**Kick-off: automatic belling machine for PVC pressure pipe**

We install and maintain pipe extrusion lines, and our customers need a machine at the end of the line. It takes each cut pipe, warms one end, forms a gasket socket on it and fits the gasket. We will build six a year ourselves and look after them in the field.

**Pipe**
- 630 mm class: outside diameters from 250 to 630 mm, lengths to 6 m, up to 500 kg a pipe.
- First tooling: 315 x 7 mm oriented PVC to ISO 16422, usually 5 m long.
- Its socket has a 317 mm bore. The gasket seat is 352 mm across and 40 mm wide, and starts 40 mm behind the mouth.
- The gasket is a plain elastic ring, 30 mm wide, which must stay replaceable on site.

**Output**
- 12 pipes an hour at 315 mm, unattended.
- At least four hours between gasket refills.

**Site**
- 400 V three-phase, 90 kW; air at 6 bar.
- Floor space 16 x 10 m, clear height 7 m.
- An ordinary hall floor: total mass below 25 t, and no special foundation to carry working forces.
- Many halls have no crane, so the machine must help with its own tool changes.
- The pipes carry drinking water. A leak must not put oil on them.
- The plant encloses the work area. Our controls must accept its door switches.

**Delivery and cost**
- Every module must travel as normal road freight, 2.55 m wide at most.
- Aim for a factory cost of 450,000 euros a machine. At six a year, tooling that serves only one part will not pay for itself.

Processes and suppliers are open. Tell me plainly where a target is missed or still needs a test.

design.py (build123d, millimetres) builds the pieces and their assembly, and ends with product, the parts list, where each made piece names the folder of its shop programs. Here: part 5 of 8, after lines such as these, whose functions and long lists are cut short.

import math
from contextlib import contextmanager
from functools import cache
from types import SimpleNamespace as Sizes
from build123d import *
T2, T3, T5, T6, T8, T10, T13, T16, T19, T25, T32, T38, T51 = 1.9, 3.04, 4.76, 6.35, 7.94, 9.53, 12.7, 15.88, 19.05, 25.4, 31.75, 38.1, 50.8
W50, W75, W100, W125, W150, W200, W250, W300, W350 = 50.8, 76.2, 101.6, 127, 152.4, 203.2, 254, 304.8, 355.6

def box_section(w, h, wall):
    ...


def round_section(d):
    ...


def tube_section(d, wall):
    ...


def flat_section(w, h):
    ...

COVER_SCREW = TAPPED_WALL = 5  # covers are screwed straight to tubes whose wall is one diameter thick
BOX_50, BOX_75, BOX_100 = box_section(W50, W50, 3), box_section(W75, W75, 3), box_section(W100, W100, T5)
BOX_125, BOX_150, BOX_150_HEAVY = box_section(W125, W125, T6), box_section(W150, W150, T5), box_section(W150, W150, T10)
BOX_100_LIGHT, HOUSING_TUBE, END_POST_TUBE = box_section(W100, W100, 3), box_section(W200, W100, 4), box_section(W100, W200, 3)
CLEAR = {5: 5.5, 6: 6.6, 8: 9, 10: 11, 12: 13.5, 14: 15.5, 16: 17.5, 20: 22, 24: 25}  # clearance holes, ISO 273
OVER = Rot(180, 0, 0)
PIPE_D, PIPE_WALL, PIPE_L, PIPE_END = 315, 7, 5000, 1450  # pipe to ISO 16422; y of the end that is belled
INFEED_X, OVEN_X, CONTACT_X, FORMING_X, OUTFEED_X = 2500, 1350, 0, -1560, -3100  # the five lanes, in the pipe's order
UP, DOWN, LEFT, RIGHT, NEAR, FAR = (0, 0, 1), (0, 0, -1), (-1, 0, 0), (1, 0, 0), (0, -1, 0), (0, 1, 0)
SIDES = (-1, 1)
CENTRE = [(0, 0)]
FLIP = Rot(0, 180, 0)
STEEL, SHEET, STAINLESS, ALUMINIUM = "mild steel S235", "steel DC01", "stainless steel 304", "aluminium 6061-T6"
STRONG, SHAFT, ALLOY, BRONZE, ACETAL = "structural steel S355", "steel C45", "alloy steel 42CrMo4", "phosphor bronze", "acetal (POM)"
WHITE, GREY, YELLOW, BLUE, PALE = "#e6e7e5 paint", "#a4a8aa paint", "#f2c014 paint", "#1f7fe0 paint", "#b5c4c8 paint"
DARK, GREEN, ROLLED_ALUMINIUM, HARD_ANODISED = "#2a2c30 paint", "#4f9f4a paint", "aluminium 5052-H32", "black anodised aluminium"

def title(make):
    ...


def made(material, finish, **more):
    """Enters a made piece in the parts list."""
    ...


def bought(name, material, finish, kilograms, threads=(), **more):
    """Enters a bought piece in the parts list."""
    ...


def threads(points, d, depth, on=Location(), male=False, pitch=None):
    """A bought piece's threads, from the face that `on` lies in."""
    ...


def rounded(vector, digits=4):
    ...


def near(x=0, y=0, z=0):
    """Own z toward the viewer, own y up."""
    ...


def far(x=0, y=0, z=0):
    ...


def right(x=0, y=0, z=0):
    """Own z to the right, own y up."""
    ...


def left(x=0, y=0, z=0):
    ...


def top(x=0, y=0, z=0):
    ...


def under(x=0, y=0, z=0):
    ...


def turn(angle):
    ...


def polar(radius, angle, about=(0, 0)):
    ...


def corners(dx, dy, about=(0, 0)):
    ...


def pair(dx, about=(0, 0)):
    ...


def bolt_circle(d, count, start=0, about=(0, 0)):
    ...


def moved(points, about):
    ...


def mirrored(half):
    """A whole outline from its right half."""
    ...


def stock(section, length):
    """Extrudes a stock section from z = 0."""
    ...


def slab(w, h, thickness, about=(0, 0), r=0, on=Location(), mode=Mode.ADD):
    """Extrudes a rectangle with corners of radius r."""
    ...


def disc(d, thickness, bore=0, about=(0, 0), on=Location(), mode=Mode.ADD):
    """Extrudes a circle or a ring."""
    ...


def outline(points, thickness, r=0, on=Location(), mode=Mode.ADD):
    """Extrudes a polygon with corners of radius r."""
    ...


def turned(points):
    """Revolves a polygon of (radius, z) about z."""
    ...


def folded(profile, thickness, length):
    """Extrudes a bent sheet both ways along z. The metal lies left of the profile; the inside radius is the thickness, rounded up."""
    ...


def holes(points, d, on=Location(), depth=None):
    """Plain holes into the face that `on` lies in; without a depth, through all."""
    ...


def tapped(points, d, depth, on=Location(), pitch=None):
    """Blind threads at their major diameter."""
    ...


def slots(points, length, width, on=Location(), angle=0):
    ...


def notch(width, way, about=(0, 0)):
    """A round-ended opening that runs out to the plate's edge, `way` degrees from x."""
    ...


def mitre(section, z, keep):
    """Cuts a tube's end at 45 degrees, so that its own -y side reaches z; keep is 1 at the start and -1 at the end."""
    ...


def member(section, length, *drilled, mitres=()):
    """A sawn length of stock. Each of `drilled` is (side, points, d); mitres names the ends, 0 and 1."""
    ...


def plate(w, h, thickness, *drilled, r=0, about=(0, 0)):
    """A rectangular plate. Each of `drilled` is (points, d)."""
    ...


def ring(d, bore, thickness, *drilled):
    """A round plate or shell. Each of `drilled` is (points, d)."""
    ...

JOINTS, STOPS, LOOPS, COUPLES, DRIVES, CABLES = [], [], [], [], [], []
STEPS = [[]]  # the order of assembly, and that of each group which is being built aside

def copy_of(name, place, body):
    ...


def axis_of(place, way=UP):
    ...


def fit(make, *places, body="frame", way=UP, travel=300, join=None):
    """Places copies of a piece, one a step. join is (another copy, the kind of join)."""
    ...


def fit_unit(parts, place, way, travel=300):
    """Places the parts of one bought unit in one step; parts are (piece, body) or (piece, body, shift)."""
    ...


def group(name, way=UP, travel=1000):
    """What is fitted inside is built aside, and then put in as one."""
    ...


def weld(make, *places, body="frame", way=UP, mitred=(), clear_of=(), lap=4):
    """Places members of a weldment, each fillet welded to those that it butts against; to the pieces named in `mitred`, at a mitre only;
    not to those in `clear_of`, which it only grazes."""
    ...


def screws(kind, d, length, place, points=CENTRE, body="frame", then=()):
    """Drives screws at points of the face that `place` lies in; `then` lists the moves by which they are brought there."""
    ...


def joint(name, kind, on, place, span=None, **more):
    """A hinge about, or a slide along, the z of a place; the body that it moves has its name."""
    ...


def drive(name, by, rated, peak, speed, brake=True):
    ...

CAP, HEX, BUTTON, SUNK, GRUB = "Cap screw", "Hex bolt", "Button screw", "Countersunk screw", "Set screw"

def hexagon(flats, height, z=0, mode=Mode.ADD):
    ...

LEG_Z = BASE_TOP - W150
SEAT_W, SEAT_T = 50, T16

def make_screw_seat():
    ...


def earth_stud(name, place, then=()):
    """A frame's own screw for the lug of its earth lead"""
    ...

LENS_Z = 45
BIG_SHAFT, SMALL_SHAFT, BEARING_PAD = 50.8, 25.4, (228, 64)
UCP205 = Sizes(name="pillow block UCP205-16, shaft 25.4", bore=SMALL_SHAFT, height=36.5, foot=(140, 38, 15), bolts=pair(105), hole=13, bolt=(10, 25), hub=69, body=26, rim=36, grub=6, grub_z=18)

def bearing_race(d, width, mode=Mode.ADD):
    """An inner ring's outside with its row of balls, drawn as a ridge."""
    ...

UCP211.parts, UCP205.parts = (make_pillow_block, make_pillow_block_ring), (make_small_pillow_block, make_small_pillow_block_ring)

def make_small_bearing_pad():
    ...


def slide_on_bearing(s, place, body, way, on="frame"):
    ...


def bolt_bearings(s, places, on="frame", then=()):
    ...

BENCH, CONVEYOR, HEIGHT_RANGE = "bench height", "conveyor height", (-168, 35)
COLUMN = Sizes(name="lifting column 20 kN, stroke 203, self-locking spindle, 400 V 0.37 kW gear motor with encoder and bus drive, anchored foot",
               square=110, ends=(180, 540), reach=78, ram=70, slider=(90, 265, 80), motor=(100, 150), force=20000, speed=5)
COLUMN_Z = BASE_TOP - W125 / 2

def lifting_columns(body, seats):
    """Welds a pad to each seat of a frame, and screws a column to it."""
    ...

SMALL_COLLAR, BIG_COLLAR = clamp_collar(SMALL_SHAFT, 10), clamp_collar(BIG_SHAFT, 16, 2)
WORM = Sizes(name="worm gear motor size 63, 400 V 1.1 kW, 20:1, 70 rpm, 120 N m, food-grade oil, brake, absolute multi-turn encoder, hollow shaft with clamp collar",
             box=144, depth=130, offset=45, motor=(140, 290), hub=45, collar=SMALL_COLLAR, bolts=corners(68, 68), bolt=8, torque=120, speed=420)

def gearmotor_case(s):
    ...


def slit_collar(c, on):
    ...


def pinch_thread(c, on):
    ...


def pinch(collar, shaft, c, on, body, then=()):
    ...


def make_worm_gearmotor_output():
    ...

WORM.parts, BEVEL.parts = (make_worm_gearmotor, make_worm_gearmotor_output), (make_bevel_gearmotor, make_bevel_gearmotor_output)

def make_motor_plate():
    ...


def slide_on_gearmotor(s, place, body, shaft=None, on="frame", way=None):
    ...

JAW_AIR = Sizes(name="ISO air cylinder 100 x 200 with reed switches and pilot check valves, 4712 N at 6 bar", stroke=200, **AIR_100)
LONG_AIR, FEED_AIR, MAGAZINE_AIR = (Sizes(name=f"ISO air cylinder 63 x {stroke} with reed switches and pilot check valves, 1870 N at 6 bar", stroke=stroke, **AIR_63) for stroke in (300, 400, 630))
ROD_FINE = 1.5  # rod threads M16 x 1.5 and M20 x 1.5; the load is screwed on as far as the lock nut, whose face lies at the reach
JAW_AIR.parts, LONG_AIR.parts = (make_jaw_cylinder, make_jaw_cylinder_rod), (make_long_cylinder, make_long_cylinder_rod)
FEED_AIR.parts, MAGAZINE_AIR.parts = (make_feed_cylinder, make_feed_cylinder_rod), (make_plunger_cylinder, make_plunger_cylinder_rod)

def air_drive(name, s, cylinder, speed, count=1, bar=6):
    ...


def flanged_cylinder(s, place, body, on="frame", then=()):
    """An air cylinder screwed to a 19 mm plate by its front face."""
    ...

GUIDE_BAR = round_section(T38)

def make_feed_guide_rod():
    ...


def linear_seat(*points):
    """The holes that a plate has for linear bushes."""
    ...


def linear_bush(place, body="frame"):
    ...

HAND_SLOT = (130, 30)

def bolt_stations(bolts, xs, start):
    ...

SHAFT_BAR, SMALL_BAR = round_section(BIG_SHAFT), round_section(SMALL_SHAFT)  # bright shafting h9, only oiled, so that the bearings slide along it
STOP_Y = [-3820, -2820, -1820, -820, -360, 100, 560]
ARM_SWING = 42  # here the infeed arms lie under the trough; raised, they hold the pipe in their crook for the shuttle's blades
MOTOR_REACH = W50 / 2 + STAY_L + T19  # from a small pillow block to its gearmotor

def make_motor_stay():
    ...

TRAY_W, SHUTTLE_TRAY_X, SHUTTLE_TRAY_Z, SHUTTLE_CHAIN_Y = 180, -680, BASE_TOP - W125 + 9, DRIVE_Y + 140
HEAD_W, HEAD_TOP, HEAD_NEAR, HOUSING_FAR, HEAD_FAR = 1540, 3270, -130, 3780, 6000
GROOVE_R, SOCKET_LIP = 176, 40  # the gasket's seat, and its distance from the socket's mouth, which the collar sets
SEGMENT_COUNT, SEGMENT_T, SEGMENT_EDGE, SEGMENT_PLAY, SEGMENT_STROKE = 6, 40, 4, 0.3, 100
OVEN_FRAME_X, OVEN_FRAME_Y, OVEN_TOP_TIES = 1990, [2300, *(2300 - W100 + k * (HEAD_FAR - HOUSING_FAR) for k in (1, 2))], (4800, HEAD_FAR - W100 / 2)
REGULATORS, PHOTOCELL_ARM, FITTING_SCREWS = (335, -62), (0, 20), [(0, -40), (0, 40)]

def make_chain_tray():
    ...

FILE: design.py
# ---------------------------------------------------------------- Jib crane for changing the tooling

CRANE_POST, CRANE_TOP, CRANE_TUBE = (480, 1300), 6230, box_section(W350, W350, T10)
CRANE_FLANGE, CRANE_BOLTS = 540, bolt_circle(610, 4, 40) + bolt_circle(480, 4, -10)
CRANE_FOOT = HEAD_TOP + 2 * T25
PIVOT = (CRANE_POST[0] - 400, CRANE_POST[1])
JIB_SWING = 127  # each way, until its leg meets the post
JIB_ANGLE, JIB_L, JIB_TOP, JIB_LOW = 226, 4950, 6160, 5200
JIB_FLANGE, JIB_WEB = flat_section(W150, T13), flat_section(T6, 330.2)
JIB_UNDER = JIB_TOP - 2 * T13 - JIB_WEB["h"]
JIB_LEG, JIB_LEG_X = box_section(W250, W150, T10), 190
JIB_ROOT, THRUST_T = JIB_LEG_X + W250 / 2, 12
JIB_END_PLAY = 4  # the jib stands on its lower bush's flange, and the upper bush floats on its pin
PIN_PROFILE = [(0, -50), (29, -50), (29.98, -49), (29.98, T32), (65, T32), (65, T32 + 12), (0, T32 + 12)]
JIB_BUSH_PROFILE = [(30.05, 1 - T38), (31, -T38), (39, -T38), (40, 1 - T38), (40, 0), (50, 0), (50, THRUST_T), (31, THRUST_T), (30.05, THRUST_T - 1)]
PIN_SCREWS, FIXTURE_HOLES = pair(100), corners(150, 120, (95, 0))
HOIST_R, HOIST_ENDS = 2150, (680, 5120)  # the faces of the trolley's stops
TROLLEY_STOP_BOLTS, BUFFER_L, BUFFER_SEAT = [(60, -18), (60, 18)], 50, left(0, 0, 36)
JIB_TRAY, JIB_TRAY_Z, JIB_CHAIN_Y, TOW_Z = (500, 3000), 165, -165, 335  # the hoist's lead rolls in a chain behind the web
HOIST = "electric chain hoist 1 t, 4 m/min, 400 V 0.9 kW brake motor, on a push trolley for a 152 flange"
HOIST_WHEELS, HOIST_WHEEL_D, HOIST_DROP, BUFFER_D = 160, 90, 620, 60
HOIST_AXLE = T13 + HOIST_WHEEL_D / 2


@made(STEEL, WHITE)
def make_crane_flange():
    """The post's lies on the head's, which is turned over, so that its clearance holes meet the other's threads."""
    return plate(CRANE_FLANGE, CRANE_FLANGE, T25, (CRANE_BOLTS, CLEAR[20]), ([(-x, y) for x, y in CRANE_BOLTS], 20), (CENTRE, 200), r=20)


@made(STEEL, WHITE)
def make_crane_post():
    return member(CRANE_TUBE, CRANE_TOP - CRANE_FOOT)


@made(STEEL, WHITE)
def make_crane_post_cap():
    return plate(W350 + 20, W350 + 20, T6, r=15)


@made(STRONG, WHITE)
def make_pivot_bracket():
    reach = CRANE_POST[0] - PIVOT[0] - W350 / 2
    with BuildPart() as part:
        outline([(reach, -160), (reach, 160), (-45, 85), (-85, 45), (-85, -45), (-45, -85)], T32)
        holes(CENTRE, 60)
        tapped(PIN_SCREWS, 10, 18, top(z=T32))
        holes(FIXTURE_HOLES, CLEAR[6])
    return part.part


@made(SHAFT, "bright steel")
def make_jib_pin():
    with BuildPart() as part:
        turned(PIN_PROFILE)
        holes(PIN_SCREWS, CLEAR[10])
    return part.part


@made(BRONZE, "bronze")
def make_jib_bush():
    with BuildPart() as part:
        turned([(r + 0.04 * (r == 40), z) for r, z in JIB_BUSH_PROFILE])  # 0.08 tight in its eye
    return part.part


@made(STEEL, YELLOW)
def make_jib_eye():
    reach = JIB_LEG_X - W250 / 2
    with BuildPart() as part:
        outline([(reach, -60), (reach, 60), (-25, 60), (-60, 25), (-60, -25), (-25, -60)], T38)
        holes(CENTRE, 80)
    return part.part


@made(STRONG, YELLOW)
def make_jib_leg():
    return member(JIB_LEG, JIB_TOP - JIB_LOW)


@made(STEEL, YELLOW)
def make_jib_leg_cap():
    return plate(W250 - 8, W150 - 8, T6, r=8)


@made(STEEL, YELLOW)
def make_jib_flange():
    return member(JIB_FLANGE, JIB_L)


@made(STEEL, YELLOW)
def make_jib_web():
    with BuildPart() as part:
        stock(JIB_WEB, JIB_L)
        holes([((HOIST_WHEEL_D - JIB_WEB["h"]) / 2 + y, r + side * x - JIB_ROOT) for r, side in zip(HOIST_ENDS, SIDES) for x, y in TROLLEY_STOP_BOLTS], CLEAR[16], right())
    return part.part


@made(STEEL, YELLOW)
def make_trolley_stop():
    """One on each side of the web, in the way of the wheels; each is bolted through it into the other."""
    with BuildPart() as part:
        add(plate(110, 76, T51, (TROLLEY_STOP_BOLTS[:1], CLEAR[16]), (TROLLEY_STOP_BOLTS[1:], 16), about=(55, 0)))
        tapped(CENTRE, 12, 18, BUFFER_SEAT)
    return part.part


@bought("rubber buffer 60 x 50 for a crane trolley, stud M12", "rubber NR", "black rubber", 0.3, threads(CENTRE, 12, 16, male=True))
def make_trolley_buffer():
    with BuildPart() as part:
        disc(BUFFER_D, BUFFER_L)
        disc(12, -16)
    return part.part


@bought(HOIST, "steel", GREEN, 18)
def make_hoist_trolley():
    """Its origin lies under the jib's flange, with x along the jib."""
    with BuildPart() as part:
        for side in SIDES:
            slab(320, 230, 10, (0, 35), 30, near(y=side * 90 + 5))
            outline([(side * y, z) for y, z in ((85, 12), (76.4, 12), (76.4, -0.3), (50, -0.3), (50, -12), (85, -12))], 300, on=right(-150))  # guide and anti-drop plate
        outline([(-95, 100), (-198, 100), (-198, TOW_Z + 12), (-177, TOW_Z + 12), (-177, TOW_Z - 12), (-190, TOW_Z - 12), (-190, 110), (-95, 110)], 30, on=right(-15))  # tow arm
        disc(30, 180, on=near(0, 90, -45))  # the hoist's hanger pin
        for x, _ in pair(HOIST_WHEELS):
            for wheel in (near(x, 85, HOIST_AXLE), far(x, -85, HOIST_AXLE)):
                disc(HOIST_WHEEL_D + 20, 8.6, on=wheel)
                disc(HOIST_WHEEL_D, 50, on=wheel)
    return part.part


@bought(HOIST, "aluminium", GREEN, 42)
def make_chain_hoist():
    with BuildPart() as part:
        slab(70, 90, 160, (0, -60), 15, near(y=80))
        slab(260, 220, -200, r=30, on=top(z=-100))
        disc(180, 640, on=right(-320, 0, -200))  # motor, and control box
        holes(CENTRE, 30, near(z=-45))
        holes(CENTRE, 22, top(z=-300), 150)
    return part.part


@bought(HOIST, "fabric", "#33363d plastic", 6)
def make_chain_bag():
    with BuildPart() as part:
        slab(180, 180, -340, (130, 0), 40, top(z=-300))
    return part.part


@bought(HOIST, "steel", YELLOW, 3)
def make_hoist_hook():
    with BuildPart() as part:
        turned([(0, 0), (20, 0), (40, -30), (40, -90), (14, -100), (14, -135), (0, -135)])
        with BuildSketch(Plane.XZ):
            with Locations((0, -180)):
                Circle(55)
                Circle(28, mode=Mode.SUBTRACT)
                with Locations(polar(45, 25)):
                    Rectangle(50, 30, rotation=25, mode=Mode.SUBTRACT)
        extrude(amount=12, both=True)
    return part.part


def build_crane():
    jib = top(*PIVOT) * turn(JIB_ANGLE)
    eyes = [jib * under(z=JIB_LOW) * turn(180), jib * top(z=JIB_TOP)]
    brackets = [under(*PIVOT, JIB_LOW - THRUST_T) * turn(180), top(*PIVOT, JIB_TOP + THRUST_T + JIB_END_PLAY)]
    with group("crane post"):
        weld(make_crane_flange, top(*CRANE_POST, HEAD_TOP + T25))
        weld(make_crane_post, top(*CRANE_POST, CRANE_FOOT))
        weld(make_pivot_bracket, *brackets, way=LEFT)
        weld(make_crane_post_cap, top(*CRANE_POST, CRANE_TOP))
    screws(HEX, 20, 50, top(*CRANE_POST, CRANE_FOOT), CRANE_BOLTS)
    with group("jib", axis_of(jib, RIGHT)):
        weld(make_jib_leg, jib * top(JIB_LEG_X, 0, JIB_LOW), body="jib")
        for make, z in ((make_jib_flange, JIB_UNDER + T13 / 2), (make_jib_web, (JIB_UNDER + JIB_TOP) / 2), (make_jib_flange, JIB_TOP - T13 / 2)):
            weld(make, jib * right(JIB_ROOT, 0, z), body="jib")
        weld(make_chain_tray, jib * top(sum(JIB_TRAY) / 2, -(T6 + TRAY_W) / 2, JIB_UNDER + JIB_TRAY_Z) * turn(90), body="jib", way=axis_of(jib, NEAR))
        for cap in (jib * top(JIB_LEG_X, 0, JIB_TOP), jib * under(JIB_LEG_X, 0, JIB_LOW)):
            weld(make_jib_leg_cap, cap, body="jib", way=axis_of(cap))
        for place, name in [(place, weld(make_jib_eye, place * top(z=-T38), body="jib", way=axis_of(place))) for place in eyes]:
            fit(make_jib_bush, place, body="jib", way=axis_of(place), join=(name, "press"))
    for bracket in brackets:
        fit(make_jib_pin, bracket, way=axis_of(bracket), travel=100)
        screws(CAP, 10, 25, bracket * top(z=PIN_PROFILE[-1][1]), PIN_SCREWS)
    joint("jib", "hinge", "frame", top(*PIVOT, JIB_LOW), (180 - JIB_SWING - JIB_ANGLE, 180 + JIB_SWING - JIB_ANGLE), holds_by="hand")
    at = jib * top(HOIST_R, 0, JIB_UNDER)
    with group("hoist", axis_of(jib, RIGHT), 3500):
        trolley, hoist, _ = fit_unit([(make, "hoist trolley") for make in (make_hoist_trolley, make_chain_hoist, make_chain_bag)], at, UP)
    hook = fit(make_hoist_hook, at * top(z=-HOIST_DROP), body="hook", way=DOWN)
    span = [r - side * ((HOIST_WHEELS + HOIST_WHEEL_D) / 2 + BUFFER_L) - HOIST_R for r, side in zip(HOIST_ENDS, SIDES)]
    for r, end, angle in zip(HOIST_ENDS, span, (180, 0)):
        seats = [jib * top(r, 0, JIB_UNDER + HOIST_AXLE) * turn(angle) * Rot(90 * side, 0, 0) * top(z=T6 / 2) for side in SIDES]
        for seat in seats:
            fit(make_trolley_stop, seat, body="jib", way=axis_of(seat))
        for seat in seats:
            screws(HEX, 16, 80, seat * top(z=T51), TROLLEY_STOP_BOLTS[:1], "jib")
            buffer = fit(make_trolley_buffer, seat * BUFFER_SEAT, body="jib", way=[tuple(axis_of(seat, (-30, 0, 0))), axis_of(seat, (0, 0, 200)), (0, 0, 800)])
        STOPS.append({"joint": "hoist trolley", "at": end, "between": [trolley, buffer]})
    joint("hoist trolley", "slide", "jib", at * right(), span, holds_by="hand")
    joint("hook", "cord", "hoist trolley", at * under(z=-300), (0, 4500))
    drive("hook", [hoist, hook], 9810, 12000, 67)
    CABLES.append({"d": 16, "finish": "zinc steel", "through": [["hoist trolley", rounded((at * top(z=-300)).position), DOWN], ["hook", rounded((at * top(z=-HOIST_DROP)).position), DOWN]]})


# ---------------------------------------------------------------- Outfeed conveyor

CONVEYOR_TUBE, CONVEYOR_GAUGE, CONVEYOR_ENDS = box_section(W50, W150, TAPPED_WALL), 500, (-4800, 1200)
DRUM_TUBE, DRUM_W, DRUM_Y, DRUM_Z = tube_section(W150, T5), 400, (-4630, 1050), 780
CONVEYOR_TOP = DRUM_Z - UCP205.height - T13 - SEAT_T
TAKE_UP_L, TAKE_UP_SCREWS, TAKE_UP = 300, pair(230), 15  # each bearing can be set this far each way, for the belt's tension and tracking
CONVEYOR_SIDE = (CONVEYOR_GAUGE + W50) / 2
CONVEYOR_LEGS, END_PLATE_SCREWS = (-4250, -1800, 800), corners(CONVEYOR_GAUGE, 84, (0, -52))
BELT_W, BELT_T, BELT_SLOPE, BELT_RUN_IN = 380, 3, 20, 500
BELT_Z = DRUM_Z + W150 / 2  # under the belt, at the root of its V
OUTFEED_Z = round(BELT_Z + BELT_T + PIPE_D / 2 / math.cos(math.radians(BELT_SLOPE)))
BED_BAR, TROUGH_ENDS = flat_section(W150, T5), (DRUM_Y[0] + BELT_RUN_IN, DRUM_Y[1] - BELT_RUN_IN)
SADDLE_Y = [-4100, -3320, -2320, -1320, -590, 330]
APRON_X, APRON_Z, APRON_ENDS, APRON_SLOT = (198, 430), 928, (-4250, SADDLE_Y[3], 900), (280, 90)
APRON_HOLES = [y + dy for y in STOP_Y[:3] for dy in (-140, 420, 640)] + [y - 110 for y in STOP_Y[3:]]
GUIDE_PLANK, GUIDE_FOOT, GUIDE_SLOPE, GUIDE_ENDS = flat_section(W200, T5), (-198, 935), 128, (-4350, 1250)
GUIDE_SCREWS = [(-245, 790), (-245, 860)]
SHAFT_END, SHORT_SHAFT = 20, 300  # a shaft passes a drum's bearing by this much at least
DRUM_JOURNAL = CONVEYOR_GAUGE / 2 + SHAFT_END
PULLEY_D, PULLEY_RIM, PULLEY_X = 100, 38, 285
PULLEY_W, PULLEY_HUB = PULLEY_RIM + SMALL_COLLAR.length, top(z=PULLEY_RIM)
PULLEY_SPAN, BEAM_DROP = 360, DRUM_Z - CONVEYOR_TOP + W150 / 2
BELT_GUARD, BELT_GUARD_L, BELT_GUARD_SCREWS = mirrored([(-110, 0), (-75, 0), (-75, 75)]), 520, pair(190)


@made(STEEL, WHITE)
def make_conveyor_beam():
    return member(CONVEYOR_TUBE, CONVEYOR_ENDS[1] - CONVEYOR_ENDS[0], (LEFT, bolt_stations(BELT_GUARD_SCREWS, DRUM_Y[:1], CONVEYOR_ENDS[0]), COVER_SCREW))


@made(STEEL, "zinc steel")
def make_take_up_slide():
    with BuildPart() as part:
        add(plate(TAKE_UP_L, 48, T13, (UCP205.bolts, 10), r=5))
        slots(TAKE_UP_SCREWS, 2 * TAKE_UP + CLEAR[10], CLEAR[10])
    return part.part


@made(STEEL, WHITE)
def make_take_up_lug():
    return plate(34, 40, T13, ([(0, SEAT_T + T13 / 2)], 12), about=(0, 20))


@made(STEEL, WHITE)
def make_conveyor_motor_plate():
    reach = PULLEY_SPAN - BEAM_DROP - W150 / 2
    with BuildPart() as part:
        slab(160, reach + 60, T10, (0, (60 - reach) / 2))
        notch(30, 90, (0, -10))
        slots(WORM.bolts, 20 + CLEAR[8], CLEAR[8], angle=90)  # for the timing belt's tension
    return part.part


@made(STEEL, WHITE)
def make_conveyor_leg():
    """Also the rungs between the legs, and those of the gantry's stand."""
    return member(BOX_75, 2 * CONVEYOR_SIDE)


@made(STEEL, WHITE)
def make_conveyor_end_plate():
    with BuildPart() as part:
        slab(2 * CONVEYOR_SIDE + 20, 230, T6, r=10)
        for height, z in ((130, -40), (60, 75)):  # ears
            slab(2 * CONVEYOR_SIDE + 140, height, T6, (0, z), 10)
            holes(pair(2 * CONVEYOR_SIDE + 90, (0, z)), CLEAR[12])
        holes(END_PLATE_SCREWS, CLEAR[10])
    return part.part


@made(STEEL, WHITE)
def make_belt_saddle():
    slope = math.radians(BELT_SLOPE)
    root = BELT_Z - T5 / math.cos(slope)
    rim = root + APRON_X[0] * math.tan(slope)
    heel = [(CONVEYOR_SIDE + 25, CONVEYOR_TOP - 140), (CONVEYOR_SIDE, CONVEYOR_TOP - 140), (CONVEYOR_SIDE, CONVEYOR_TOP)]
    with BuildPart() as part:
        outline([*mirrored(heel)[::-1], (APRON_X[1], APRON_Z - 60), (APRON_X[1], APRON_Z), (APRON_X[0], APRON_Z),
                 (APRON_X[0], rim), (0, root), (-APRON_X[0], rim), (-heel[0][0], rim)], T10)
        holes(GUIDE_SCREWS, 8)
    return part.part


@made(STEEL, WHITE)
def make_belt_slider():
    return member(BED_BAR, TROUGH_ENDS[1] - TROUGH_ENDS[0])


def apron(start, end):
    with BuildPart() as part:
        slab(APRON_X[1] - APRON_X[0], end - start, T5, (sum(APRON_X) / 2, (start + end) / 2), 4)
        for y in STOP_Y:
            if start < y < end:  # the padded stops swing down through these
                slab(300, APRON_SLOT[1], T5, (APRON_SLOT[0] + 150, y), 10, mode=Mode.SUBTRACT)
                slots([(360, y + 230)], *HAND_SLOT, angle=90)
        holes([(APRON_X[1] - 40, y) for y in APRON_HOLES if start < y < end], 40)
    return part.part


@made(STEEL, WHITE)
def make_near_apron():
    return apron(*APRON_ENDS[:2])


@made(STEEL, WHITE)
def make_far_apron():
    return apron(*APRON_ENDS[1:])


@made(STEEL, YELLOW)
def make_guide_plank():
    return member(GUIDE_PLANK, GUIDE_ENDS[1] - GUIDE_ENDS[0])


@made(STEEL, YELLOW)
def make_guide_bracket():
    tip = polar(190, GUIDE_SLOPE, GUIDE_FOOT)
    with BuildPart() as part:
        outline([(GUIDE_FOOT[0], 765), GUIDE_FOOT, tip, (tip[0] - 25, tip[1] - 20), (-CONVEYOR_SIDE, 765)], T10)
        holes(GUIDE_SCREWS, CLEAR[8])
    return part.part


@made(STEEL, GREY)
def make_drum_shell():
    return member(DRUM_TUBE, DRUM_W)


@made(STEEL, GREY)
def make_drum_end():
    return ring(W150 - 4, SMALL_SHAFT + 0.2, T10)


@made(STEEL, "bright steel")
def make_drive_drum_shaft():
    return member(SMALL_BAR, DRUM_JOURNAL + PULLEY_X + PULLEY_W)


@bought("timing pulley HTD 8M, 40 teeth, bore 25.4, with clamp hub", "steel", "blackened steel", 2.6, pinch_thread(SMALL_COLLAR, PULLEY_HUB))
def make_timing_pulley():
    r, bore = PULLEY_D / 2, SMALL_SHAFT / 2
    with BuildPart() as part:
        turned([(bore, 0), (r + 6, 0), (r + 6, 3), (r, 3), (r, 35), (r + 6, 35), (r + 6, PULLEY_RIM), (bore, PULLEY_RIM)])
        slit_collar(SMALL_COLLAR, PULLEY_HUB)
        holes(CENTRE, SMALL_SHAFT)
    return part.part


@bought("timing belt HTD 1040-8M-30, high-power grade, 200 N m on 40 teeth", "rubber CR", "black rubber", 0.17)
def make_timing_belt():
    with BuildPart() as part:
        with BuildSketch():
            SlotCenterToCenter(PULLEY_SPAN, PULLEY_D + 6, rotation=90)
            SlotCenterToCenter(PULLEY_SPAN, PULLEY_D, rotation=90, mode=Mode.SUBTRACT)
        extrude(amount=30)
    return part.part


@made(SHEET, WHITE)
def make_belt_guard():
    with BuildPart() as part:
        folded(BELT_GUARD, T2, BELT_GUARD_L)
        holes(moved(BELT_GUARD_SCREWS, (0, PULLEY_SPAN / 2 - BEAM_DROP)), CLEAR[COVER_SCREW], far())
    return part.part


@made(SHEET, WHITE)
def make_belt_guard_end():
    return plate(160, 80, T2, r=3, about=(0, 40))


@made(SHEET, WHITE)
def make_belt_guard_back():
    return plate(220, BELT_GUARD_L, T2, ([(0, 0), (0, -PULLEY_SPAN)], SMALL_SHAFT + 2 * TAKE_UP + 2), (moved(BELT_GUARD_SCREWS, (0, -BEAM_DROP)), CLEAR[COVER_SCREW]), r=5, about=(0, -PULLEY_SPAN / 2))


@bought("conveyor belt PVC 380 x 3, 11.8 m, spliced endless", "rubber", "#8f5a2e rubber", 16)
def make_conveyor_belt():
    """Its origin lies midway between the drums."""
    span, r = DRUM_Y[1] - DRUM_Y[0], W150 / 2
    with BuildPart() as part:
        with BuildSketch(Plane.YZ):
            SlotCenterToCenter(span, W150 + 2 * BELT_T)
            SlotCenterToCenter(span, W150, mode=Mode.SUBTRACT)
            Rectangle(span, W150, align=(Align.CENTER, Align.MIN), mode=Mode.SUBTRACT)
        extrude(amount=BELT_W / 2, both=True)
        for y in sorted(DRUM_Y + TROUGH_ENDS):  # the upper run, troughed
            edge = r + BELT_W / 2 * math.tan(math.radians(BELT_SLOPE if y in TROUGH_ENDS else 0.2))
            with BuildSketch(Plane(near(y=y - sum(DRUM_Y) / 2))):
                Polygon(*mirrored([(0, r), (BELT_W / 2, edge), (BELT_W / 2, edge + BELT_T), (0, r + BELT_T)]), align=None)
        loft(ruled=True)
    return part.part


def lay_belt(make, place, bodies, wheels, on="frame"):
    """The second body follows the first."""
    belt = copy_of(title(make), place, on)
    STEPS[-1].append({"put": [belt], "in_place": "wound"})
    COUPLES.append({"follows": bodies[1], "drive": bodies[0], "between": wheels[::-1], "belt": belt})


def build_drum(name, at, make_shell, make_shaft, width, gauge, on="frame"):
    """at is the drum's middle, with z away from its bearings' seats; gives the names of shell and shaft."""
    ends = [at * face() for face in (left, right)]
    bearings = [end * under(z=gauge / 2) for end in ends]
    with group(name, axis_of(at)):
        shell = weld(make_shell, ends[1] * top(z=-width / 2), body=name)
        weld(make_drum_end, *[end * top(z=width / 2) for end in ends], body=name)
        shaft = weld(make_shaft, ends[1] * top(z=-max(gauge / 2 + SHAFT_END, SHORT_SHAFT / 2)), body=name, way=[(800, 0, 0)])
        for bearing in bearings:
            slide_on_bearing(UCP205, bearing, name, axis_of(bearing, DOWN), on)
    bolt_bearings(UCP205, bearings, on)
    joint(name, "hinge", on, ends[0])
    return shell, shaft


def build_conveyor_drive(drum, drum_shaft, at, motor_place):
    """at is the inner face of the drum's pulley."""
    name, pulleys = "conveyor motor", []
    motor = slide_on_gearmotor(WORM, motor_place * turn(-90), name, way=NEAR)
    screws(CAP, 8, 25, motor_place * under(z=-T10), WORM.bolts)
    shaft = fit(make_feed_tail_shaft, at * under(0, -PULLEY_SPAN, PULLEY_W), body=name, way=RIGHT)
    pinch(motor[1], shaft, WORM.collar, motor_place * turn(-90) * top(z=WORM.depth + 1), name, [(-80, 0, 0), (0, 0, -400)])
    side = at * top(z=CONVEYOR_SIDE + T2 - PULLEY_X)
    fit(make_belt_guard_back, side * top(z=-T2), way=RIGHT)
    for body, held, drop in ((drum, drum_shaft, 0), (name, shaft, PULLEY_SPAN)):
        pulleys.append(fit(make_timing_pulley, at * top(0, -drop), body=body, way=RIGHT))
        pinch(pulleys[-1], held, SMALL_COLLAR, at * top(0, -drop) * PULLEY_HUB, body, [(300, 0, 0)])
    lay_belt(make_timing_belt, at * top(0, -PULLEY_SPAN / 2, 4), (drum, name), pulleys)
    with group("belt guard", RIGHT):
        guard = side * far(y=-PULLEY_SPAN / 2)
        weld(make_belt_guard, guard)
        weld(make_belt_guard_end, guard * top(z=BELT_GUARD_L / 2), guard * under(z=-BELT_GUARD_L / 2), way=RIGHT)
    screws(BUTTON, COVER_SCREW, 10, side * top(0, -BEAM_DROP, T2), BELT_GUARD_SCREWS)
    joint(name, "hinge", "frame", motor_place)
    drive(drum, motor, WORM.torque, 200, WORM.speed)

def build_outfeed():
    at, names = top(OUTFEED_X), ("outfeed belt", "tail drum")
    motor_place = at * left((CONVEYOR_GAUGE - T19) / 2, DRUM_Y[0], DRUM_Z - PULLEY_SPAN) * turn(180)
    legs = [(OUTFEED_X + x, y) for x, _ in pair(2 * CONVEYOR_SIDE + W75) for y in CONVEYOR_LEGS]
    take_ups = [at * top(x, y, CONVEYOR_TOP) * turn(-90 * end) for x, _ in pair(CONVEYOR_GAUGE) for y, end in zip(DRUM_Y, SIDES)]
    saddles, front = [at * near(y=y + T10 / 2) for y in SADDLE_Y], at * near(0, CONVEYOR_ENDS[0], DRUM_Z - 90)
    with group("outfeed conveyor", LEFT):
        with group("conveyor frame"):
            weld(make_belt_saddle, saddles[0])
            weld(make_conveyor_beam, *[at * far(x, CONVEYOR_ENDS[0], CONVEYOR_TOP - W150 / 2) for x, _ in pair(CONVEYOR_GAUGE)], way=DOWN)
            weld(make_screw_seat, *[front * Pos(*p) for p in END_PLATE_SCREWS], way=NEAR)
            weld(make_screw_seat, *[seat * Pos(*p) for seat in take_ups for p in TAKE_UP_SCREWS])
            weld(make_take_up_lug, *[seat * right(TAKE_UP_L / 2 + TAKE_UP) for seat in take_ups])
            weld(make_conveyor_leg, *[top(x, y, COLUMN.ends[0]) for x, y in legs], way=DOWN)
            weld(make_conveyor_leg, *[at * right(-CONVEYOR_SIDE, y, COLUMN_Z) for y in CONVEYOR_LEGS], way=DOWN)
            weld(make_belt_saddle, *saddles[1:])
            weld(make_belt_slider, *[at * far(0, TROUGH_ENDS[0], BELT_Z) * turn(side * BELT_SLOPE) * Pos(side * 105, -T5 / 2) for side in SIDES])
            for make in (make_near_apron, make_far_apron):
                weld(make, at * top(z=APRON_Z))
            weld(make_conveyor_motor_plate, motor_place * top(z=-T10), way=RIGHT)
            earth_stud("conveyor", at * far(100, CONVEYOR_LEGS[2] + W75 / 2, COLUMN_Z))
            lifting_columns(CONVEYOR, [at * face(x, y, COLUMN_Z) * top(z=W75 / 2) for y, face in zip(CONVEYOR_LEGS, (far, near, near)) for x, _ in pair(300)])
        for seat in take_ups:
            outward = [(math.copysign(600, seat.position.X - OUTFEED_X), 0, 0)]
            fit(make_take_up_slide, seat * top(z=SEAT_T), way=outward)
            screws(CAP, 10, 25, seat * top(z=SEAT_T + T13), TAKE_UP_SCREWS, then=outward)
            screws(GRUB, 12, 50, seat * right(TAKE_UP_L / 2 + 50, 0, SEAT_T + T13 / 2), then=outward)
        shells, shafts = zip(*[build_drum(name, at * top(0, y, DRUM_Z), make_drum_shell, make_drive_drum_shaft, DRUM_W, CONVEYOR_GAUGE) for name, y in zip(names, DRUM_Y)])
        lay_belt(make_conveyor_belt, at * top(0, sum(DRUM_Y) / 2, DRUM_Z), names, list(shells))
        build_conveyor_drive(names[0], shafts[0], at * right(PULLEY_X, DRUM_Y[0], DRUM_Z), motor_place)
        fit(make_conveyor_end_plate, front * top(z=SEAT_T), way=NEAR)
        screws(CAP, 10, 20, front * top(z=SEAT_T + T6), END_PLATE_SCREWS)
        with group("side guide"):
            weld(make_guide_plank, at * near(GUIDE_FOOT[0], GUIDE_ENDS[1], GUIDE_FOOT[1]) * turn(GUIDE_SLOPE) * Pos(W200 / 2, -T5 / 2))
            weld(make_guide_bracket, *[at * near(y=y - T10 / 2) for y in SADDLE_Y], way=DOWN)
        for y in SADDLE_Y:
            screws(CAP, 8, 25, at * near(y=y - 1.5 * T10), GUIDE_SCREWS)


# ---------------------------------------------------------------- Feed belt, which comes down on the arriving pipe and draws it along the infeed lane

FEED_Y, FEED_Z, FEED_SPAN, FEED_W, FEED_GAUGE = 1350, 1725, 1360, 110, 190
FEED_TOP, FEED_GUIDES, FEED_STAY_Y = 150, [(0, -200), (0, 200)], 105  # from the middle of the belt; the stay from the near drum's axis
FEED_MOTOR_X = (FEED_GAUGE + T10 - W50) / 2 + MOTOR_REACH
FEED_SOLE_L, FEED_SOLE_TOP = 1080, T5 - W150 / 2  # a sole backs the belt, so that it presses under its cylinder until the pipe's tail stops
FEED_BRACKET = FEED_Z + FEED_TOP + FEED_AIR.reach
FEED_STRUT = INFEED_X - OVEN_FRAME_X - W100 - 2 * T19  # the cross arm falls as far as it reaches out
FEED_ARM_ROOT, FEED_ARM_BOLTS = right(OVEN_FRAME_X + W100 / 2, OVEN_FRAME_Y[0], FEED_BRACKET + FEED_STRUT + 20), corners(136, 200)
FEED_ARM_ENDS = (FEED_Y + 270, OVEN_FRAME_Y[0] - W100 / 2)
FEED_HOOD_Z, FEED_HOOD_SCREWS = 88, (320, 580)
FEED_HOOD = [(265, FEED_HOOD_Z), (FEED_SPAN / 2 + 40, FEED_HOOD_Z), (FEED_SPAN / 2 + FEED_HOOD_Z, 40), (FEED_SPAN / 2 + FEED_HOOD_Z, -35)]


@made(STEEL, YELLOW)
def make_feed_arm_flange():
    """The arm's and the post's lie face to face, each screwed into the other."""
    return plate(176, 250, T19, (FEED_ARM_BOLTS[::2], CLEAR[16]), (FEED_ARM_BOLTS[1::2], 16), r=10)


@made(STEEL, YELLOW)
def make_feed_cross_arm():
    length = FEED_STRUT * math.sqrt(2)
    with BuildPart() as part:
        stock(BOX_100, length + W100)
        mitre(BOX_100, 0, 1)
        split(bisect_by=Plane((0, -W100 / 2, length), z_dir=(0, 1, -1)))
    return part.part


@made(STEEL, YELLOW)
def make_feed_long_arm():
    return member(BOX_100, FEED_ARM_ENDS[1] - FEED_ARM_ENDS[0])


@made(STEEL, YELLOW)
def make_feed_bracket():
    return plate(150, 720, T19, (CENTRE, 46), (FEED_AIR.bolts, CLEAR[8]), *linear_seat(*FEED_GUIDES), r=10, about=(0, 100))


@made(STEEL, YELLOW)
def make_feed_top():
    with BuildPart() as part:
        outline(mirrored([(40, -235), (FEED_GAUGE / 2 + 10, -150), (FEED_GAUGE / 2 + 10, 150), (40, 235)]), T25)
        holes(CENTRE, 16)
        holes(FEED_GUIDES, CLEAR[16])
    return part.part


@made(STEEL, YELLOW)
def make_feed_cheek():
    end = FEED_SPAN / 2 - UCP205.height - T13
    with BuildPart() as part:
        outline(mirrored([(FEED_SOLE_L / 2 - 10, FEED_SOLE_TOP), (FEED_SOLE_L / 2 + 20, -40), (end, -40), (end, FEED_HOOD_Z), (250, FEED_HOOD_Z), (150, FEED_TOP - T25)]), T10)
        for x in (-360, 0, 360):
            slab(260, 60, T10, (x, 10), 20, mode=Mode.SUBTRACT)
        tapped([(side * x, 0) for side in SIDES for x in FEED_HOOD_SCREWS], COVER_SCREW, 12, far(0, FEED_HOOD_Z, T10 / 2))
    return part.part


def hood_screws():
    return [(-x, z) for x in FEED_HOOD_SCREWS for z, _ in pair(FEED_GAUGE)]


@made(SHEET, YELLOW)
def make_feed_hood():
    with BuildPart() as part:
        folded(FEED_HOOD, T2, FEED_GAUGE + 20)
        holes(hood_screws(), CLEAR[COVER_SCREW], far(y=FEED_HOOD_Z))
    return part.part


@bought(WORM.name, "aluminium", YELLOW, 21, threads(WORM.bolts, 8, 20, under()))
def make_feed_gearmotor():
    return gearmotor_case(WORM)


FEED_WORM = Sizes(**{**vars(WORM), "parts": (make_feed_gearmotor, make_worm_gearmotor_output)})


@made(STAINLESS, "stainless steel")
def make_feed_sole():
    return plate(FEED_GAUGE + 2 * T10, FEED_SOLE_L, T5, (FEED_GUIDES, 40), r=10)


@made(STEEL, GREY)
def make_feed_drum_shell():
    return member(DRUM_TUBE, FEED_W)


@made(STEEL, "bright steel")
def make_feed_tail_shaft():
    """Also the shafts of the conveyor's motor and of the carousel."""
    return member(SMALL_BAR, SHORT_SHAFT)


@bought("elastic grip belt 100 x 3, endless, stretched 2% onto its drums", "rubber", "#b9b6a6 rubber", 1.1)
def make_feed_belt():
    with BuildPart() as part:
        with BuildSketch(Plane.YZ):
            SlotCenterToCenter(FEED_SPAN, W150 + 2 * BELT_T)
            SlotCenterToCenter(FEED_SPAN, W150, mode=Mode.SUBTRACT)
        extrude(amount=FEED_W / 2 - 5, both=True)
    return part.part


def build_feed():
    name, drums, at, bracket = "feed lift", ("feed belt", "feed tail drum"), top(INFEED_X, FEED_Y, FEED_Z), top(INFEED_X, FEED_Y, FEED_BRACKET)
    middles = [at * near(y=-FEED_SPAN / 2) * turn(180), at * top(y=FEED_SPAN / 2) * Rot(-90, 0, 0)]
    motor_place = at * left(-FEED_MOTOR_X, -FEED_SPAN / 2)
    with group("feed unit", RIGHT):
        with group("feed arm"):
            weld(make_feed_arm_flange, FEED_ARM_ROOT * top(z=T19))
            weld(make_feed_cross_arm, FEED_ARM_ROOT * top(z=2 * T19) * turn(180) * Rot(-45, 0, 0) * top(z=-W100 / 2))
            weld(make_feed_long_arm, top(INFEED_X, OVEN_FRAME_Y[0], FEED_BRACKET - 80))  # upright, as the mast that both arms meet
            weld(make_feed_long_arm, far(INFEED_X, FEED_ARM_ENDS[0], FEED_BRACKET + W100 / 2))
            weld(make_feed_bracket, bracket * top(z=-T19), way=DOWN)
        for about in FEED_GUIDES:
            linear_bush(bracket * Pos(*about))
        air_drive(name, FEED_AIR, flanged_cylinder(FEED_AIR, bracket * FLIP, name), 200)
        with group(name, DOWN, 700):
            weld(make_feed_top, at * top(z=FEED_TOP - T25), body=name)
            weld(make_feed_cheek, *[at * right(x - T10 / 2) for x, _ in pair(FEED_GAUGE)], body=name, way=DOWN)
            weld(make_feed_sole, at * top(z=-W150 / 2), body=name, way=DOWN)
            weld(make_small_bearing_pad, *[middle * top(x, 0, -UCP205.height - T13) * turn(90) for middle in middles for x, _ in pair(FEED_GAUGE)], body=name, way=DOWN)
            weld(make_motor_stay, at * left(-(FEED_GAUGE + T10) / 2, FEED_STAY_Y - FEED_SPAN / 2), body=name, way=LEFT)
            weld(make_motor_plate, motor_place * top(z=-T19) * turn(-90), body=name, way=LEFT)
            fit(make_feed_guide_rod, *[at * top(*about, FEED_TOP) for about in FEED_GUIDES], body=name)
            screws(CAP, 16, 40, at * under(z=FEED_TOP - T25), FEED_GUIDES, name)
            shells, shafts = zip(*[build_drum(drum, middle, make_feed_drum_shell, make, FEED_W, FEED_GAUGE, name) for drum, middle, make in zip(drums, middles, (make_drive_drum_shaft, make_feed_tail_shaft))])
            lay_belt(make_feed_belt, at, drums, list(shells), name)
            drive(drums[0], slide_on_gearmotor(FEED_WORM, motor_place * turn(90), drums[0], shafts[0], name), WORM.torque, 200, WORM.speed)
            screws(CAP, 8, 35, motor_place * under(z=-T19), WORM.bolts, name, [(0, -300, 0)])
            for hood in (at * right(), at * left()):
                fit(make_feed_hood, hood, body=name)
                screws(BUTTON, COVER_SCREW, 10, hood * far(y=FEED_HOOD_Z + T2), hood_screws(), name)
    for side in (FEED_ARM_ROOT * top(z=2 * T19), FEED_ARM_ROOT * OVER):
        screws(CAP, 16, 40, side, FEED_ARM_BOLTS[::2])
    joint(name, "slide", "frame", bracket * FLIP, (0, FEED_AIR.stroke), after={"infeed arms": ARM_SWING})


# ---------------------------------------------------------------- Gasket inserter

PORTAL_W, PORTAL_H, PORTAL_Y, RING_Y = 1280, 1540, 2150, 2815
PORTAL_X, PORTAL_Z = (PORTAL_W - W150) / 2, (PORTAL_H - W150) / 2
OPENING_W, OPENING_H = PORTAL_W - 2 * W150, PORTAL_H - 2 * W150
INSERTER_INNER, INSERTER_POST = 2 * PORTAL_X - W100, OUTFEED_Z + PORTAL_Z + W100 / 2 - LEG_Z
INSERTER_FAR = PORTAL_Y + INSERTER_POST + (W100 + W150) / 2  # the side ties are as long as the rear posts
COLUMNS, JAW_RODS = pair(860), pair(800, (0, 145))
JAW_SHELF, COUPLER_L = 385, 100  # the shelf is measured from the jaw's centre
JAW_GRIP, JAW_BAR = 3, (4, 6)  # the lower jaw's stroke ends on the axis; the upper one has this much to spare, and less pressure
JAW_OPEN = (JAW_AIR.stroke - JAW_GRIP, JAW_AIR.stroke)
JAW_BACK = [gap + JAW_SHELF + T19 for gap in JAW_OPEN]
JAW_CYLINDER_Z = (JAW_BACK[0] + COUPLER_L + JAW_AIR.reach, JAW_BACK[1] + JAW_AIR.reach)
PAD_PITCH, PAD_POCKETS, PAD_POCKET_DEPTH = 30, [(180, 265), (285, 370)], 18
JAW_FACE, PAD_BOLTS = 45, [polar(320, 45 + k * PAD_PITCH) for k in range(4)]
RING_BOLTS, MOUTH_BOLTS = bolt_circle(680, 6, 30), bolt_circle(450, 4, 45)
TANK_Y, TANK_SCREWS, JAW_REGULATOR = 2570, corners(540, 300), (410, 100)
PUMP_SEATS, PUMP_H = [top(OUTFEED_X + x, PORTAL_Y - 25, OUTFEED_Z + PORTAL_H / 2) for x, _ in pair(480)], 200
CAROUSEL, CAROUSEL_R, CAROUSEL_ANGLE = (-300, OUTFEED_Z + PORTAL_Z + W100 / 2 + INSERTER_INNER + 80), 430, 54  # on two masts as long as the cross ties
CAROUSEL_Y = INSERTER_FAR - 1.5 * W100
CAROUSEL_FACE = CAROUSEL_Y - 70
GASKET_D, GASKET_W = 2 * GROOVE_R, 30
# Sixteen gaskets hang on each arm of the carousel; the arms are empty here.
# It rolls down the chute, past a lubricant jet, and drops freely between the open side jaws onto the saddle, where two more jets wet it. The finger
# folds it, the side jaws close it to the barrel's bore, and the plunger pushes it to the socket's groove, where a roller presses the fold out.
# Ring plate, barrel and chute are one cassette for each size of pipe, which is unscrewed and lifted out with the crane.
PADDLE_FACE = CAROUSEL_FACE + 11
ARM_TUBE_D, ARM_WALL, ARM_BEND, ARM_ROOT = 44.45, 3, 110, 180
ARM_TIP = PADDLE_FACE - MAGAZINE_AIR.stroke + 3
ARM_REACH = CAROUSEL_FACE - ARM_TUBE_D / 2 - ARM_TIP
CHUTE_Y, CHUTE_X, CHUTE_TOP, CHUTE_RIM = ARM_TIP - T38 - T3, (-480, -120), 1095, 20
BARREL, POCKET_R, POCKET_LIP = tube_section(323.85, T5), 157, (GASKET_D / 2 + 10, 105)
FUNNEL_L, FUNNEL_R, FUNNEL_MOUTH = 25, 173, 171
SIDE_JAW_H, SIDE_JAW_BACK, SIDE_JAW_PLAY = 190, 212, 1.5
SIDE_JAW_WAY, SIDE_CYLINDER_X = SIDE_JAW_H / 2 + SIDE_JAW_PLAY, SIDE_JAW_BACK + JAW_AIR.stroke + JAW_AIR.reach
CHUTE_KNEE = POCKET_LIP[1] + round((-CHUTE_X[0] - POCKET_LIP[0]) * math.tan(math.radians(25)))
FINGER_BAR, FINGER_L, FINGER_TIP = round_section(T32), 100, 425
POCKET_TOP = FINGER_TIP + FINGER_L + FEED_AIR.reach - T19
LUBRICANT_JETS = [(-330, 215), (-180, 60), (180, 60)]
CASSETTE_SCREWS = pair(660, (0, -330))
CASSETTE_CLEATS = [top(OUTFEED_X, CHUTE_Y + T38 / 2, OUTFEED_Z + PORTAL_Z + W100 / 2 + SEAT_T) * turn(angle) * top(CHUTE_RIM - CHUTE_X[0]) for angle in (0, 180)]
PLUNGER_ROD, PLUNGER_GUIDE, PLUNGER_BRIDGE, PLUNGER_CHEEKS = (-45, -105), (55, -95), (0, -90), pair(2 * POCKET_R + 24)
PLUNGER_R, PLUNGER_EDGE = POCKET_R - 2, 4
PLUNGER_FACE = RING_Y - T13 - SOCKET_LIP - (SEGMENT_T - GASKET_W) / 2 + FEED_AIR.stroke  # its stroke ends with the gasket in the middle of the groove
PLUNGER_DEPTH = PLUNGER_FACE + FEED_AIR.reach - CHUTE_Y - T38 - T3
PADDLE_CYLINDER = near(OUTFEED_X + CAROUSEL[0], PADDLE_FACE + T19 + MAGAZINE_AIR.reach, CAROUSEL[1] - CAROUSEL_R)
SEATING_PIVOT, SEATING_REACH, SEATING_SWING, SEATING_HUB = (-104, 35), 147, 90, 2
SEATING_SCREWS = [(-10, -36), (-10, 36)]
SEATING_DRIVE = "rotary vane air actuator with lever, 90 degrees, 10 N m at 6 bar"
INSERTER_PHOTOCELLS = {"socket": near(OUTFEED_X, PORTAL_Y - W150 / 2, OUTFEED_Z - PORTAL_Z),
                       "gasket": top(OUTFEED_X + CAROUSEL[0], CHUTE_Y + 95, OUTFEED_Z + PORTAL_Z + W50 / 2) * turn(180)}


@made(STEEL, GREY)
def make_portal_upright():
    return member(BOX_150, OUTFEED_Z + PORTAL_H / 2 - T25 - LEG_Z)


@made(STEEL, GREY)
def make_portal_foot_pad():
    """It closes each end of an upright, and takes a foot or a sling's eye bolt."""
    return plate(W150, W150, T25, (CENTRE, 24), r=BOX_150["r"])


@made(STEEL, GREY)
def make_portal_beam():
    return member(BOX_150, OPENING_W, *((side, bolt_stations(COLUMNS, [OPENING_W / 2], 0), d) for side, d in ((UP, 25), (DOWN, CLEAR[16]))),
                  (LEFT, bolt_stations(pair(720), [OPENING_W / 2], 0), 25))  # sling holes, as large as the largest drill


@made(STEEL, GREY)
def make_inserter_cross_tie():
    return member(BOX_100_LIGHT, INSERTER_INNER)


@made(STEEL, GREY)
def make_inserter_stud():
    return member(BOX_100_LIGHT, 2 * PORTAL_Z - W100)


@made(STEEL, GREY)
def make_inserter_rear_post():
    return member(BOX_100_LIGHT, INSERTER_POST)


@made(STEEL, GREY)
def make_jaw_cylinder_plate():
    reach = JAW_RODS[0][1] - W150 / 2
    return plate(130, 2 * reach, T19, (CENTRE, 57), (JAW_AIR.bolts, CLEAR[10]))


@made(STEEL, GREY)
def make_tank_tray():
    return plate(2 * PORTAL_X, 404, T6, (TANK_SCREWS + moved(FITTING_SCREWS, JAW_REGULATOR), 6), r=10)


@made("hardened shaft steel", "ground steel")
def make_jaw_column():
    with BuildPart() as part:
        stock(GUIDE_BAR, OPENING_H)
        for end in (under(), top(z=OPENING_H)):
            tapped(CENTRE, 16, 40, end)
    return part.part


@made(STEEL, YELLOW)
def make_jaw_plate():
    with BuildPart() as part:
        slab(OPENING_W - 25, JAW_SHELF + T19 - 150, T13, (0, (JAW_SHELF + T19 + 150) / 2), 10)
        holes(CENTRE, 540)
        holes(PAD_BOLTS, 12)
    return part.part


@made(STEEL, YELLOW)
def make_jaw_shelf():
    access = [p for about in JAW_RODS for p in moved(JAW_AIR.bolts, about)]
    return plate(OPENING_W - 25, 270, T19, *linear_seat(*COLUMNS), (JAW_RODS, 20), (access, 22), about=(0, 135 - JAW_FACE))


@bought("piston rod extension M20 x 1.5, 100 long", "steel", "zinc steel", 0.9, threads(CENTRE, 20, 32, top(z=COUPLER_L), pitch=ROD_FINE) + threads(CENTRE, 20, 18, male=True, pitch=ROD_FINE))
def make_rod_extension():
    with BuildPart() as part:
        hexagon(36, COUPLER_L)
        disc(20, -18)
        holes(CENTRE, 20, top(z=COUPLER_L), 32)
    return part.part


@made(ALUMINIUM, "aluminium")
def make_jaw_pad():
    with BuildPart() as part:
        disc(780, T38)
        holes(CENTRE, PIPE_D)
        outline([(0, 0), polar(900, 32), polar(900, 148)], T38, mode=Mode.INTERSECT)
        holes(PAD_BOLTS, CLEAR[12])
        for inner, outer in PAD_POCKETS:  # they leave ribs under the screws
            with BuildSketch() as pocket:
                Circle(outer)
                Circle(inner, mode=Mode.SUBTRACT)
                Polygon((50, 0), *[polar(400, side * PAD_PITCH / 2, (50, 0)) for side in SIDES], align=None, mode=Mode.INTERSECT)
                fillet(pocket.vertices(), 11)
            with BuildSketch(Plane.XY.offset(T38)) as row:
                with PolarLocations(0, 3, 90 - PAD_PITCH, 3 * PAD_PITCH):
                    add(pocket.sketch)
            extrude(row.sketch, -PAD_POCKET_DEPTH, mode=Mode.SUBTRACT)
    return part.part


@made(STEEL, WHITE)
def make_ring_head_plate():
    return plate(800, 800, T13, (CENTRE, 2 * POCKET_R + 2), (RING_BOLTS, 12), (CASSETTE_SCREWS, CLEAR[10]), r=80)


@made(ALUMINIUM, "aluminium")
def make_ring_head_flange():
    return ring(740, 410, T19, (RING_BOLTS, CLEAR[12]), (MOUTH_BOLTS, 12))


@made(ALUMINIUM, "aluminium")
def make_socket_ring():
    return ring(500, 396, T38, (MOUTH_BOLTS, CLEAR[12]))


@made(STEEL, DARK)
def make_gasket_barrel():
    return member(BARREL, CHUTE_Y - T3 - FUNNEL_L - RING_Y)


@made(STEEL, WHITE)
def make_barrel_funnel():
    """Leads the folded gasket and the plunger into the barrel."""
    with BuildPart() as part:
        turned([(POCKET_R, 1), (POCKET_R + 1, 0), (FUNNEL_R - 1, 0), (FUNNEL_R, 1), (FUNNEL_R, FUNNEL_L), (FUNNEL_MOUTH, FUNNEL_L), (POCKET_R, 4)])
    return part.part


@made(STEEL, WHITE)
def make_chute_front():
    """The back wall is the same."""
    low, waist, side = -POCKET_R - CHUTE_RIM - 10, SIDE_CYLINDER_X - T19, CHUTE_RIM - CHUTE_X[0]
    gap = (CHUTE_X[1] + CHUTE_RIM, side - 60)
    with BuildPart() as part:
        outline(mirrored([(waist, low), (waist, SIDE_JAW_WAY), (side, CHUTE_KNEE - 40), (side, CHUTE_TOP)]), T3)
        slab(gap[1] - gap[0], 2 * (CHUTE_TOP - POCKET_TOP), T3, (sum(gap) / 2, CHUTE_TOP), mode=Mode.SUBTRACT)
        slab(90, 130, T3, (0, POCKET_TOP), 8, mode=Mode.SUBTRACT)  # for the screws of the finger's cylinder
        for about in pair(2 * waist):  # for the lock nuts of the side jaws
            slab(110, 70, T3, about, 8, mode=Mode.SUBTRACT)
        holes(CENTRE, 2 * FUNNEL_MOUTH - 2)
        holes([(CAROUSEL[0], PORTAL_Z + W50 / 2 + SEAT_T + LENS_Z)], 22)
        holes(LUBRICANT_JETS, 4.2)
    return part.part


@made(STEEL, WHITE)
def make_chute_floor():
    """One on each side: the gasket rolls on it, and a side jaw slides under it."""
    (lip, lip_z), outer = POCKET_LIP, CHUTE_X[0] - CHUTE_RIM
    with BuildPart() as part:
        outline([(-lip, SIDE_JAW_WAY), (-lip, lip_z), (CHUTE_X[0], CHUTE_KNEE), (CHUTE_X[0], POCKET_TOP), (outer, POCKET_TOP), (outer, CHUTE_KNEE - 40), (T19 - SIDE_CYLINDER_X, SIDE_JAW_WAY)], T38)
    return part.part


@made(STEEL, WHITE)
def make_gasket_saddle():
    end = SIDE_CYLINDER_X - T19
    with BuildPart() as part:
        outline(mirrored([(POCKET_R, -POCKET_R - CHUTE_RIM - 10), (end, -SIDE_JAW_WAY - CHUTE_RIM), (end, -SIDE_JAW_WAY)]), T38)
        holes(CENTRE, 2 * POCKET_R)
    return part.part


@made(ALUMINIUM, "aluminium")
def make_side_jaw():
    """Shut, its face continues the saddle's and the barrel's bore."""
    with BuildPart() as part:
        slab(SIDE_JAW_BACK, SIDE_JAW_H, T32, (SIDE_JAW_BACK / 2, 0))
        holes(CENTRE, 2 * POCKET_R)
        tapped(CENTRE, 20, 33, right(SIDE_JAW_BACK, 0, T32 / 2), ROD_FINE)
    return part.part


@made(STEEL, WHITE)
def make_chute_roof():
    return plate(CHUTE_RIM, CHUTE_TOP - POCKET_TOP, T38, about=(CHUTE_X[1] + CHUTE_RIM / 2, (CHUTE_TOP + POCKET_TOP) / 2))


@made(STEEL, WHITE)
def make_finger_plate():
    return plate(295, 90, T19, (CENTRE, 46), (FEED_AIR.bolts, CLEAR[8]), r=6, about=(-55, 0))


@made(STEEL, "zinc steel")
def make_folding_finger():
    with BuildPart() as part:
        stock(FINGER_BAR, FINGER_L)
        tapped(CENTRE, 16, 30, under(), ROD_FINE)
    return part.part


@made(STEEL, WHITE)
def make_plunger_cheek():
    return plate(140, PLUNGER_DEPTH, T13, about=PLUNGER_BRIDGE[::-1])


@made(STEEL, WHITE)
def make_plunger_bridge():
    return plate(370, 150, T19, ([PLUNGER_ROD], 46), (moved(MAGAZINE_AIR.bolts, PLUNGER_ROD), CLEAR[8]), *linear_seat(PLUNGER_GUIDE), r=5, about=PLUNGER_BRIDGE)


@made(ALUMINIUM, "aluminium")
def make_gasket_plunger():
    """A second one is the carousel's paddle."""
    with BuildPart() as part:
        disc(2 * PLUNGER_R, T19)
        chamfer(part.edges().filter_by(GeomType.CIRCLE), PLUNGER_EDGE)
        notch(ARM_TUBE_D + 5, 90)  # it passes the finger, or the carousel's arm
        with BuildSketch(Plane(top(*SEATING_PIVOT))) as window:  # the seating arm swings in here
            Circle(SEATING_REACH + 17)
            Polygon((-24, 0), *[polar(400, side * SEATING_SWING / 2, (-24, 0)) for side in SIDES], align=None, mode=Mode.INTERSECT)
            fillet(window.vertices().sort_by(Axis.X)[:3], 16)
        extrude(window.sketch, T19, mode=Mode.SUBTRACT)
        holes([PLUNGER_ROD], 16)
        holes([PLUNGER_GUIDE], CLEAR[16])
        holes(moved(SEATING_SCREWS, SEATING_PIVOT), 6)
    return part.part


@bought(SEATING_DRIVE, "aluminium", "anodised aluminium", 0.8)
def make_seating_actuator():
    with BuildPart() as part:
        slab(50, 92, -6, (-6, 0), 15)
        disc(60, -95)
        holes(SEATING_SCREWS, CLEAR[6])
        with Locations((0, 0, -15)):
            bearing_race(30.1, 30.2, Mode.SUBTRACT)
    return part.part


@bought(SEATING_DRIVE, "steel", "zinc steel", 0.6, threads([(SEATING_REACH, 0)], 10, T16, top(z=SEATING_HUB + T16)))
def make_seating_arm():
    with BuildPart() as part:
        slab(SEATING_REACH, 20, T16, (SEATING_REACH / 2, 0), on=top(z=SEATING_HUB))
        disc(26, T16, about=(SEATING_REACH, 0), on=top(z=SEATING_HUB))
        disc(30, SEATING_HUB + T16)
        with Locations((0, 0, -15)):
            bearing_race(30, 30)
        holes([(SEATING_REACH, 0)], 10)
    return part.part


@bought("lubricant tank 100 l", "HDPE", "white plastic", 9)
def make_lubricant_tank():
    with BuildPart() as part:
        slab(500, 400, 580, r=110)
        fillet(part.edges().group_by(Axis.Z)[-1], 100)
        slab(570, 340, 10, r=15)
        disc(120, 605)
        holes(TANK_SCREWS, CLEAR[6])
    return part.part


@bought("solenoid dosing pump 24 V 30 W, on a foot", "PP", "#5a2f28 plastic", 1.4)
def make_dosing_pump():
    with BuildPart() as part:
        slab(50, 100, 6, (0, 25), 6)
        disc(44, PUMP_H, about=(0, 50))
        disc(70, -70, about=(0, 50), on=top(z=PUMP_H))
        holes(CENTRE, CLEAR[10])
    return part.part


@made(STEEL, YELLOW)
def make_carousel_disc():
    with BuildPart() as part:
        disc(500, T8, SMALL_SHAFT + 0.2)
        for k in range(4):
            outline([(70, 0), polar(200, -22), polar(200, 22)], T8, 15, turn(90 * k + 45), Mode.SUBTRACT)
    return part.part


@made(STEEL, DARK)
def make_carousel_arm():
    with BuildPart() as part:
        with BuildLine(Plane.XZ):
            FilletPolyline((ARM_ROOT, 0), (CAROUSEL_R, 0), (CAROUSEL_R, ARM_REACH), radius=ARM_BEND)
        with BuildSketch(Plane.YZ.offset(ARM_ROOT)):
            Circle(ARM_TUBE_D / 2)
            Circle(ARM_TUBE_D / 2 - ARM_WALL, mode=Mode.SUBTRACT)
        sweep()
    return part.part
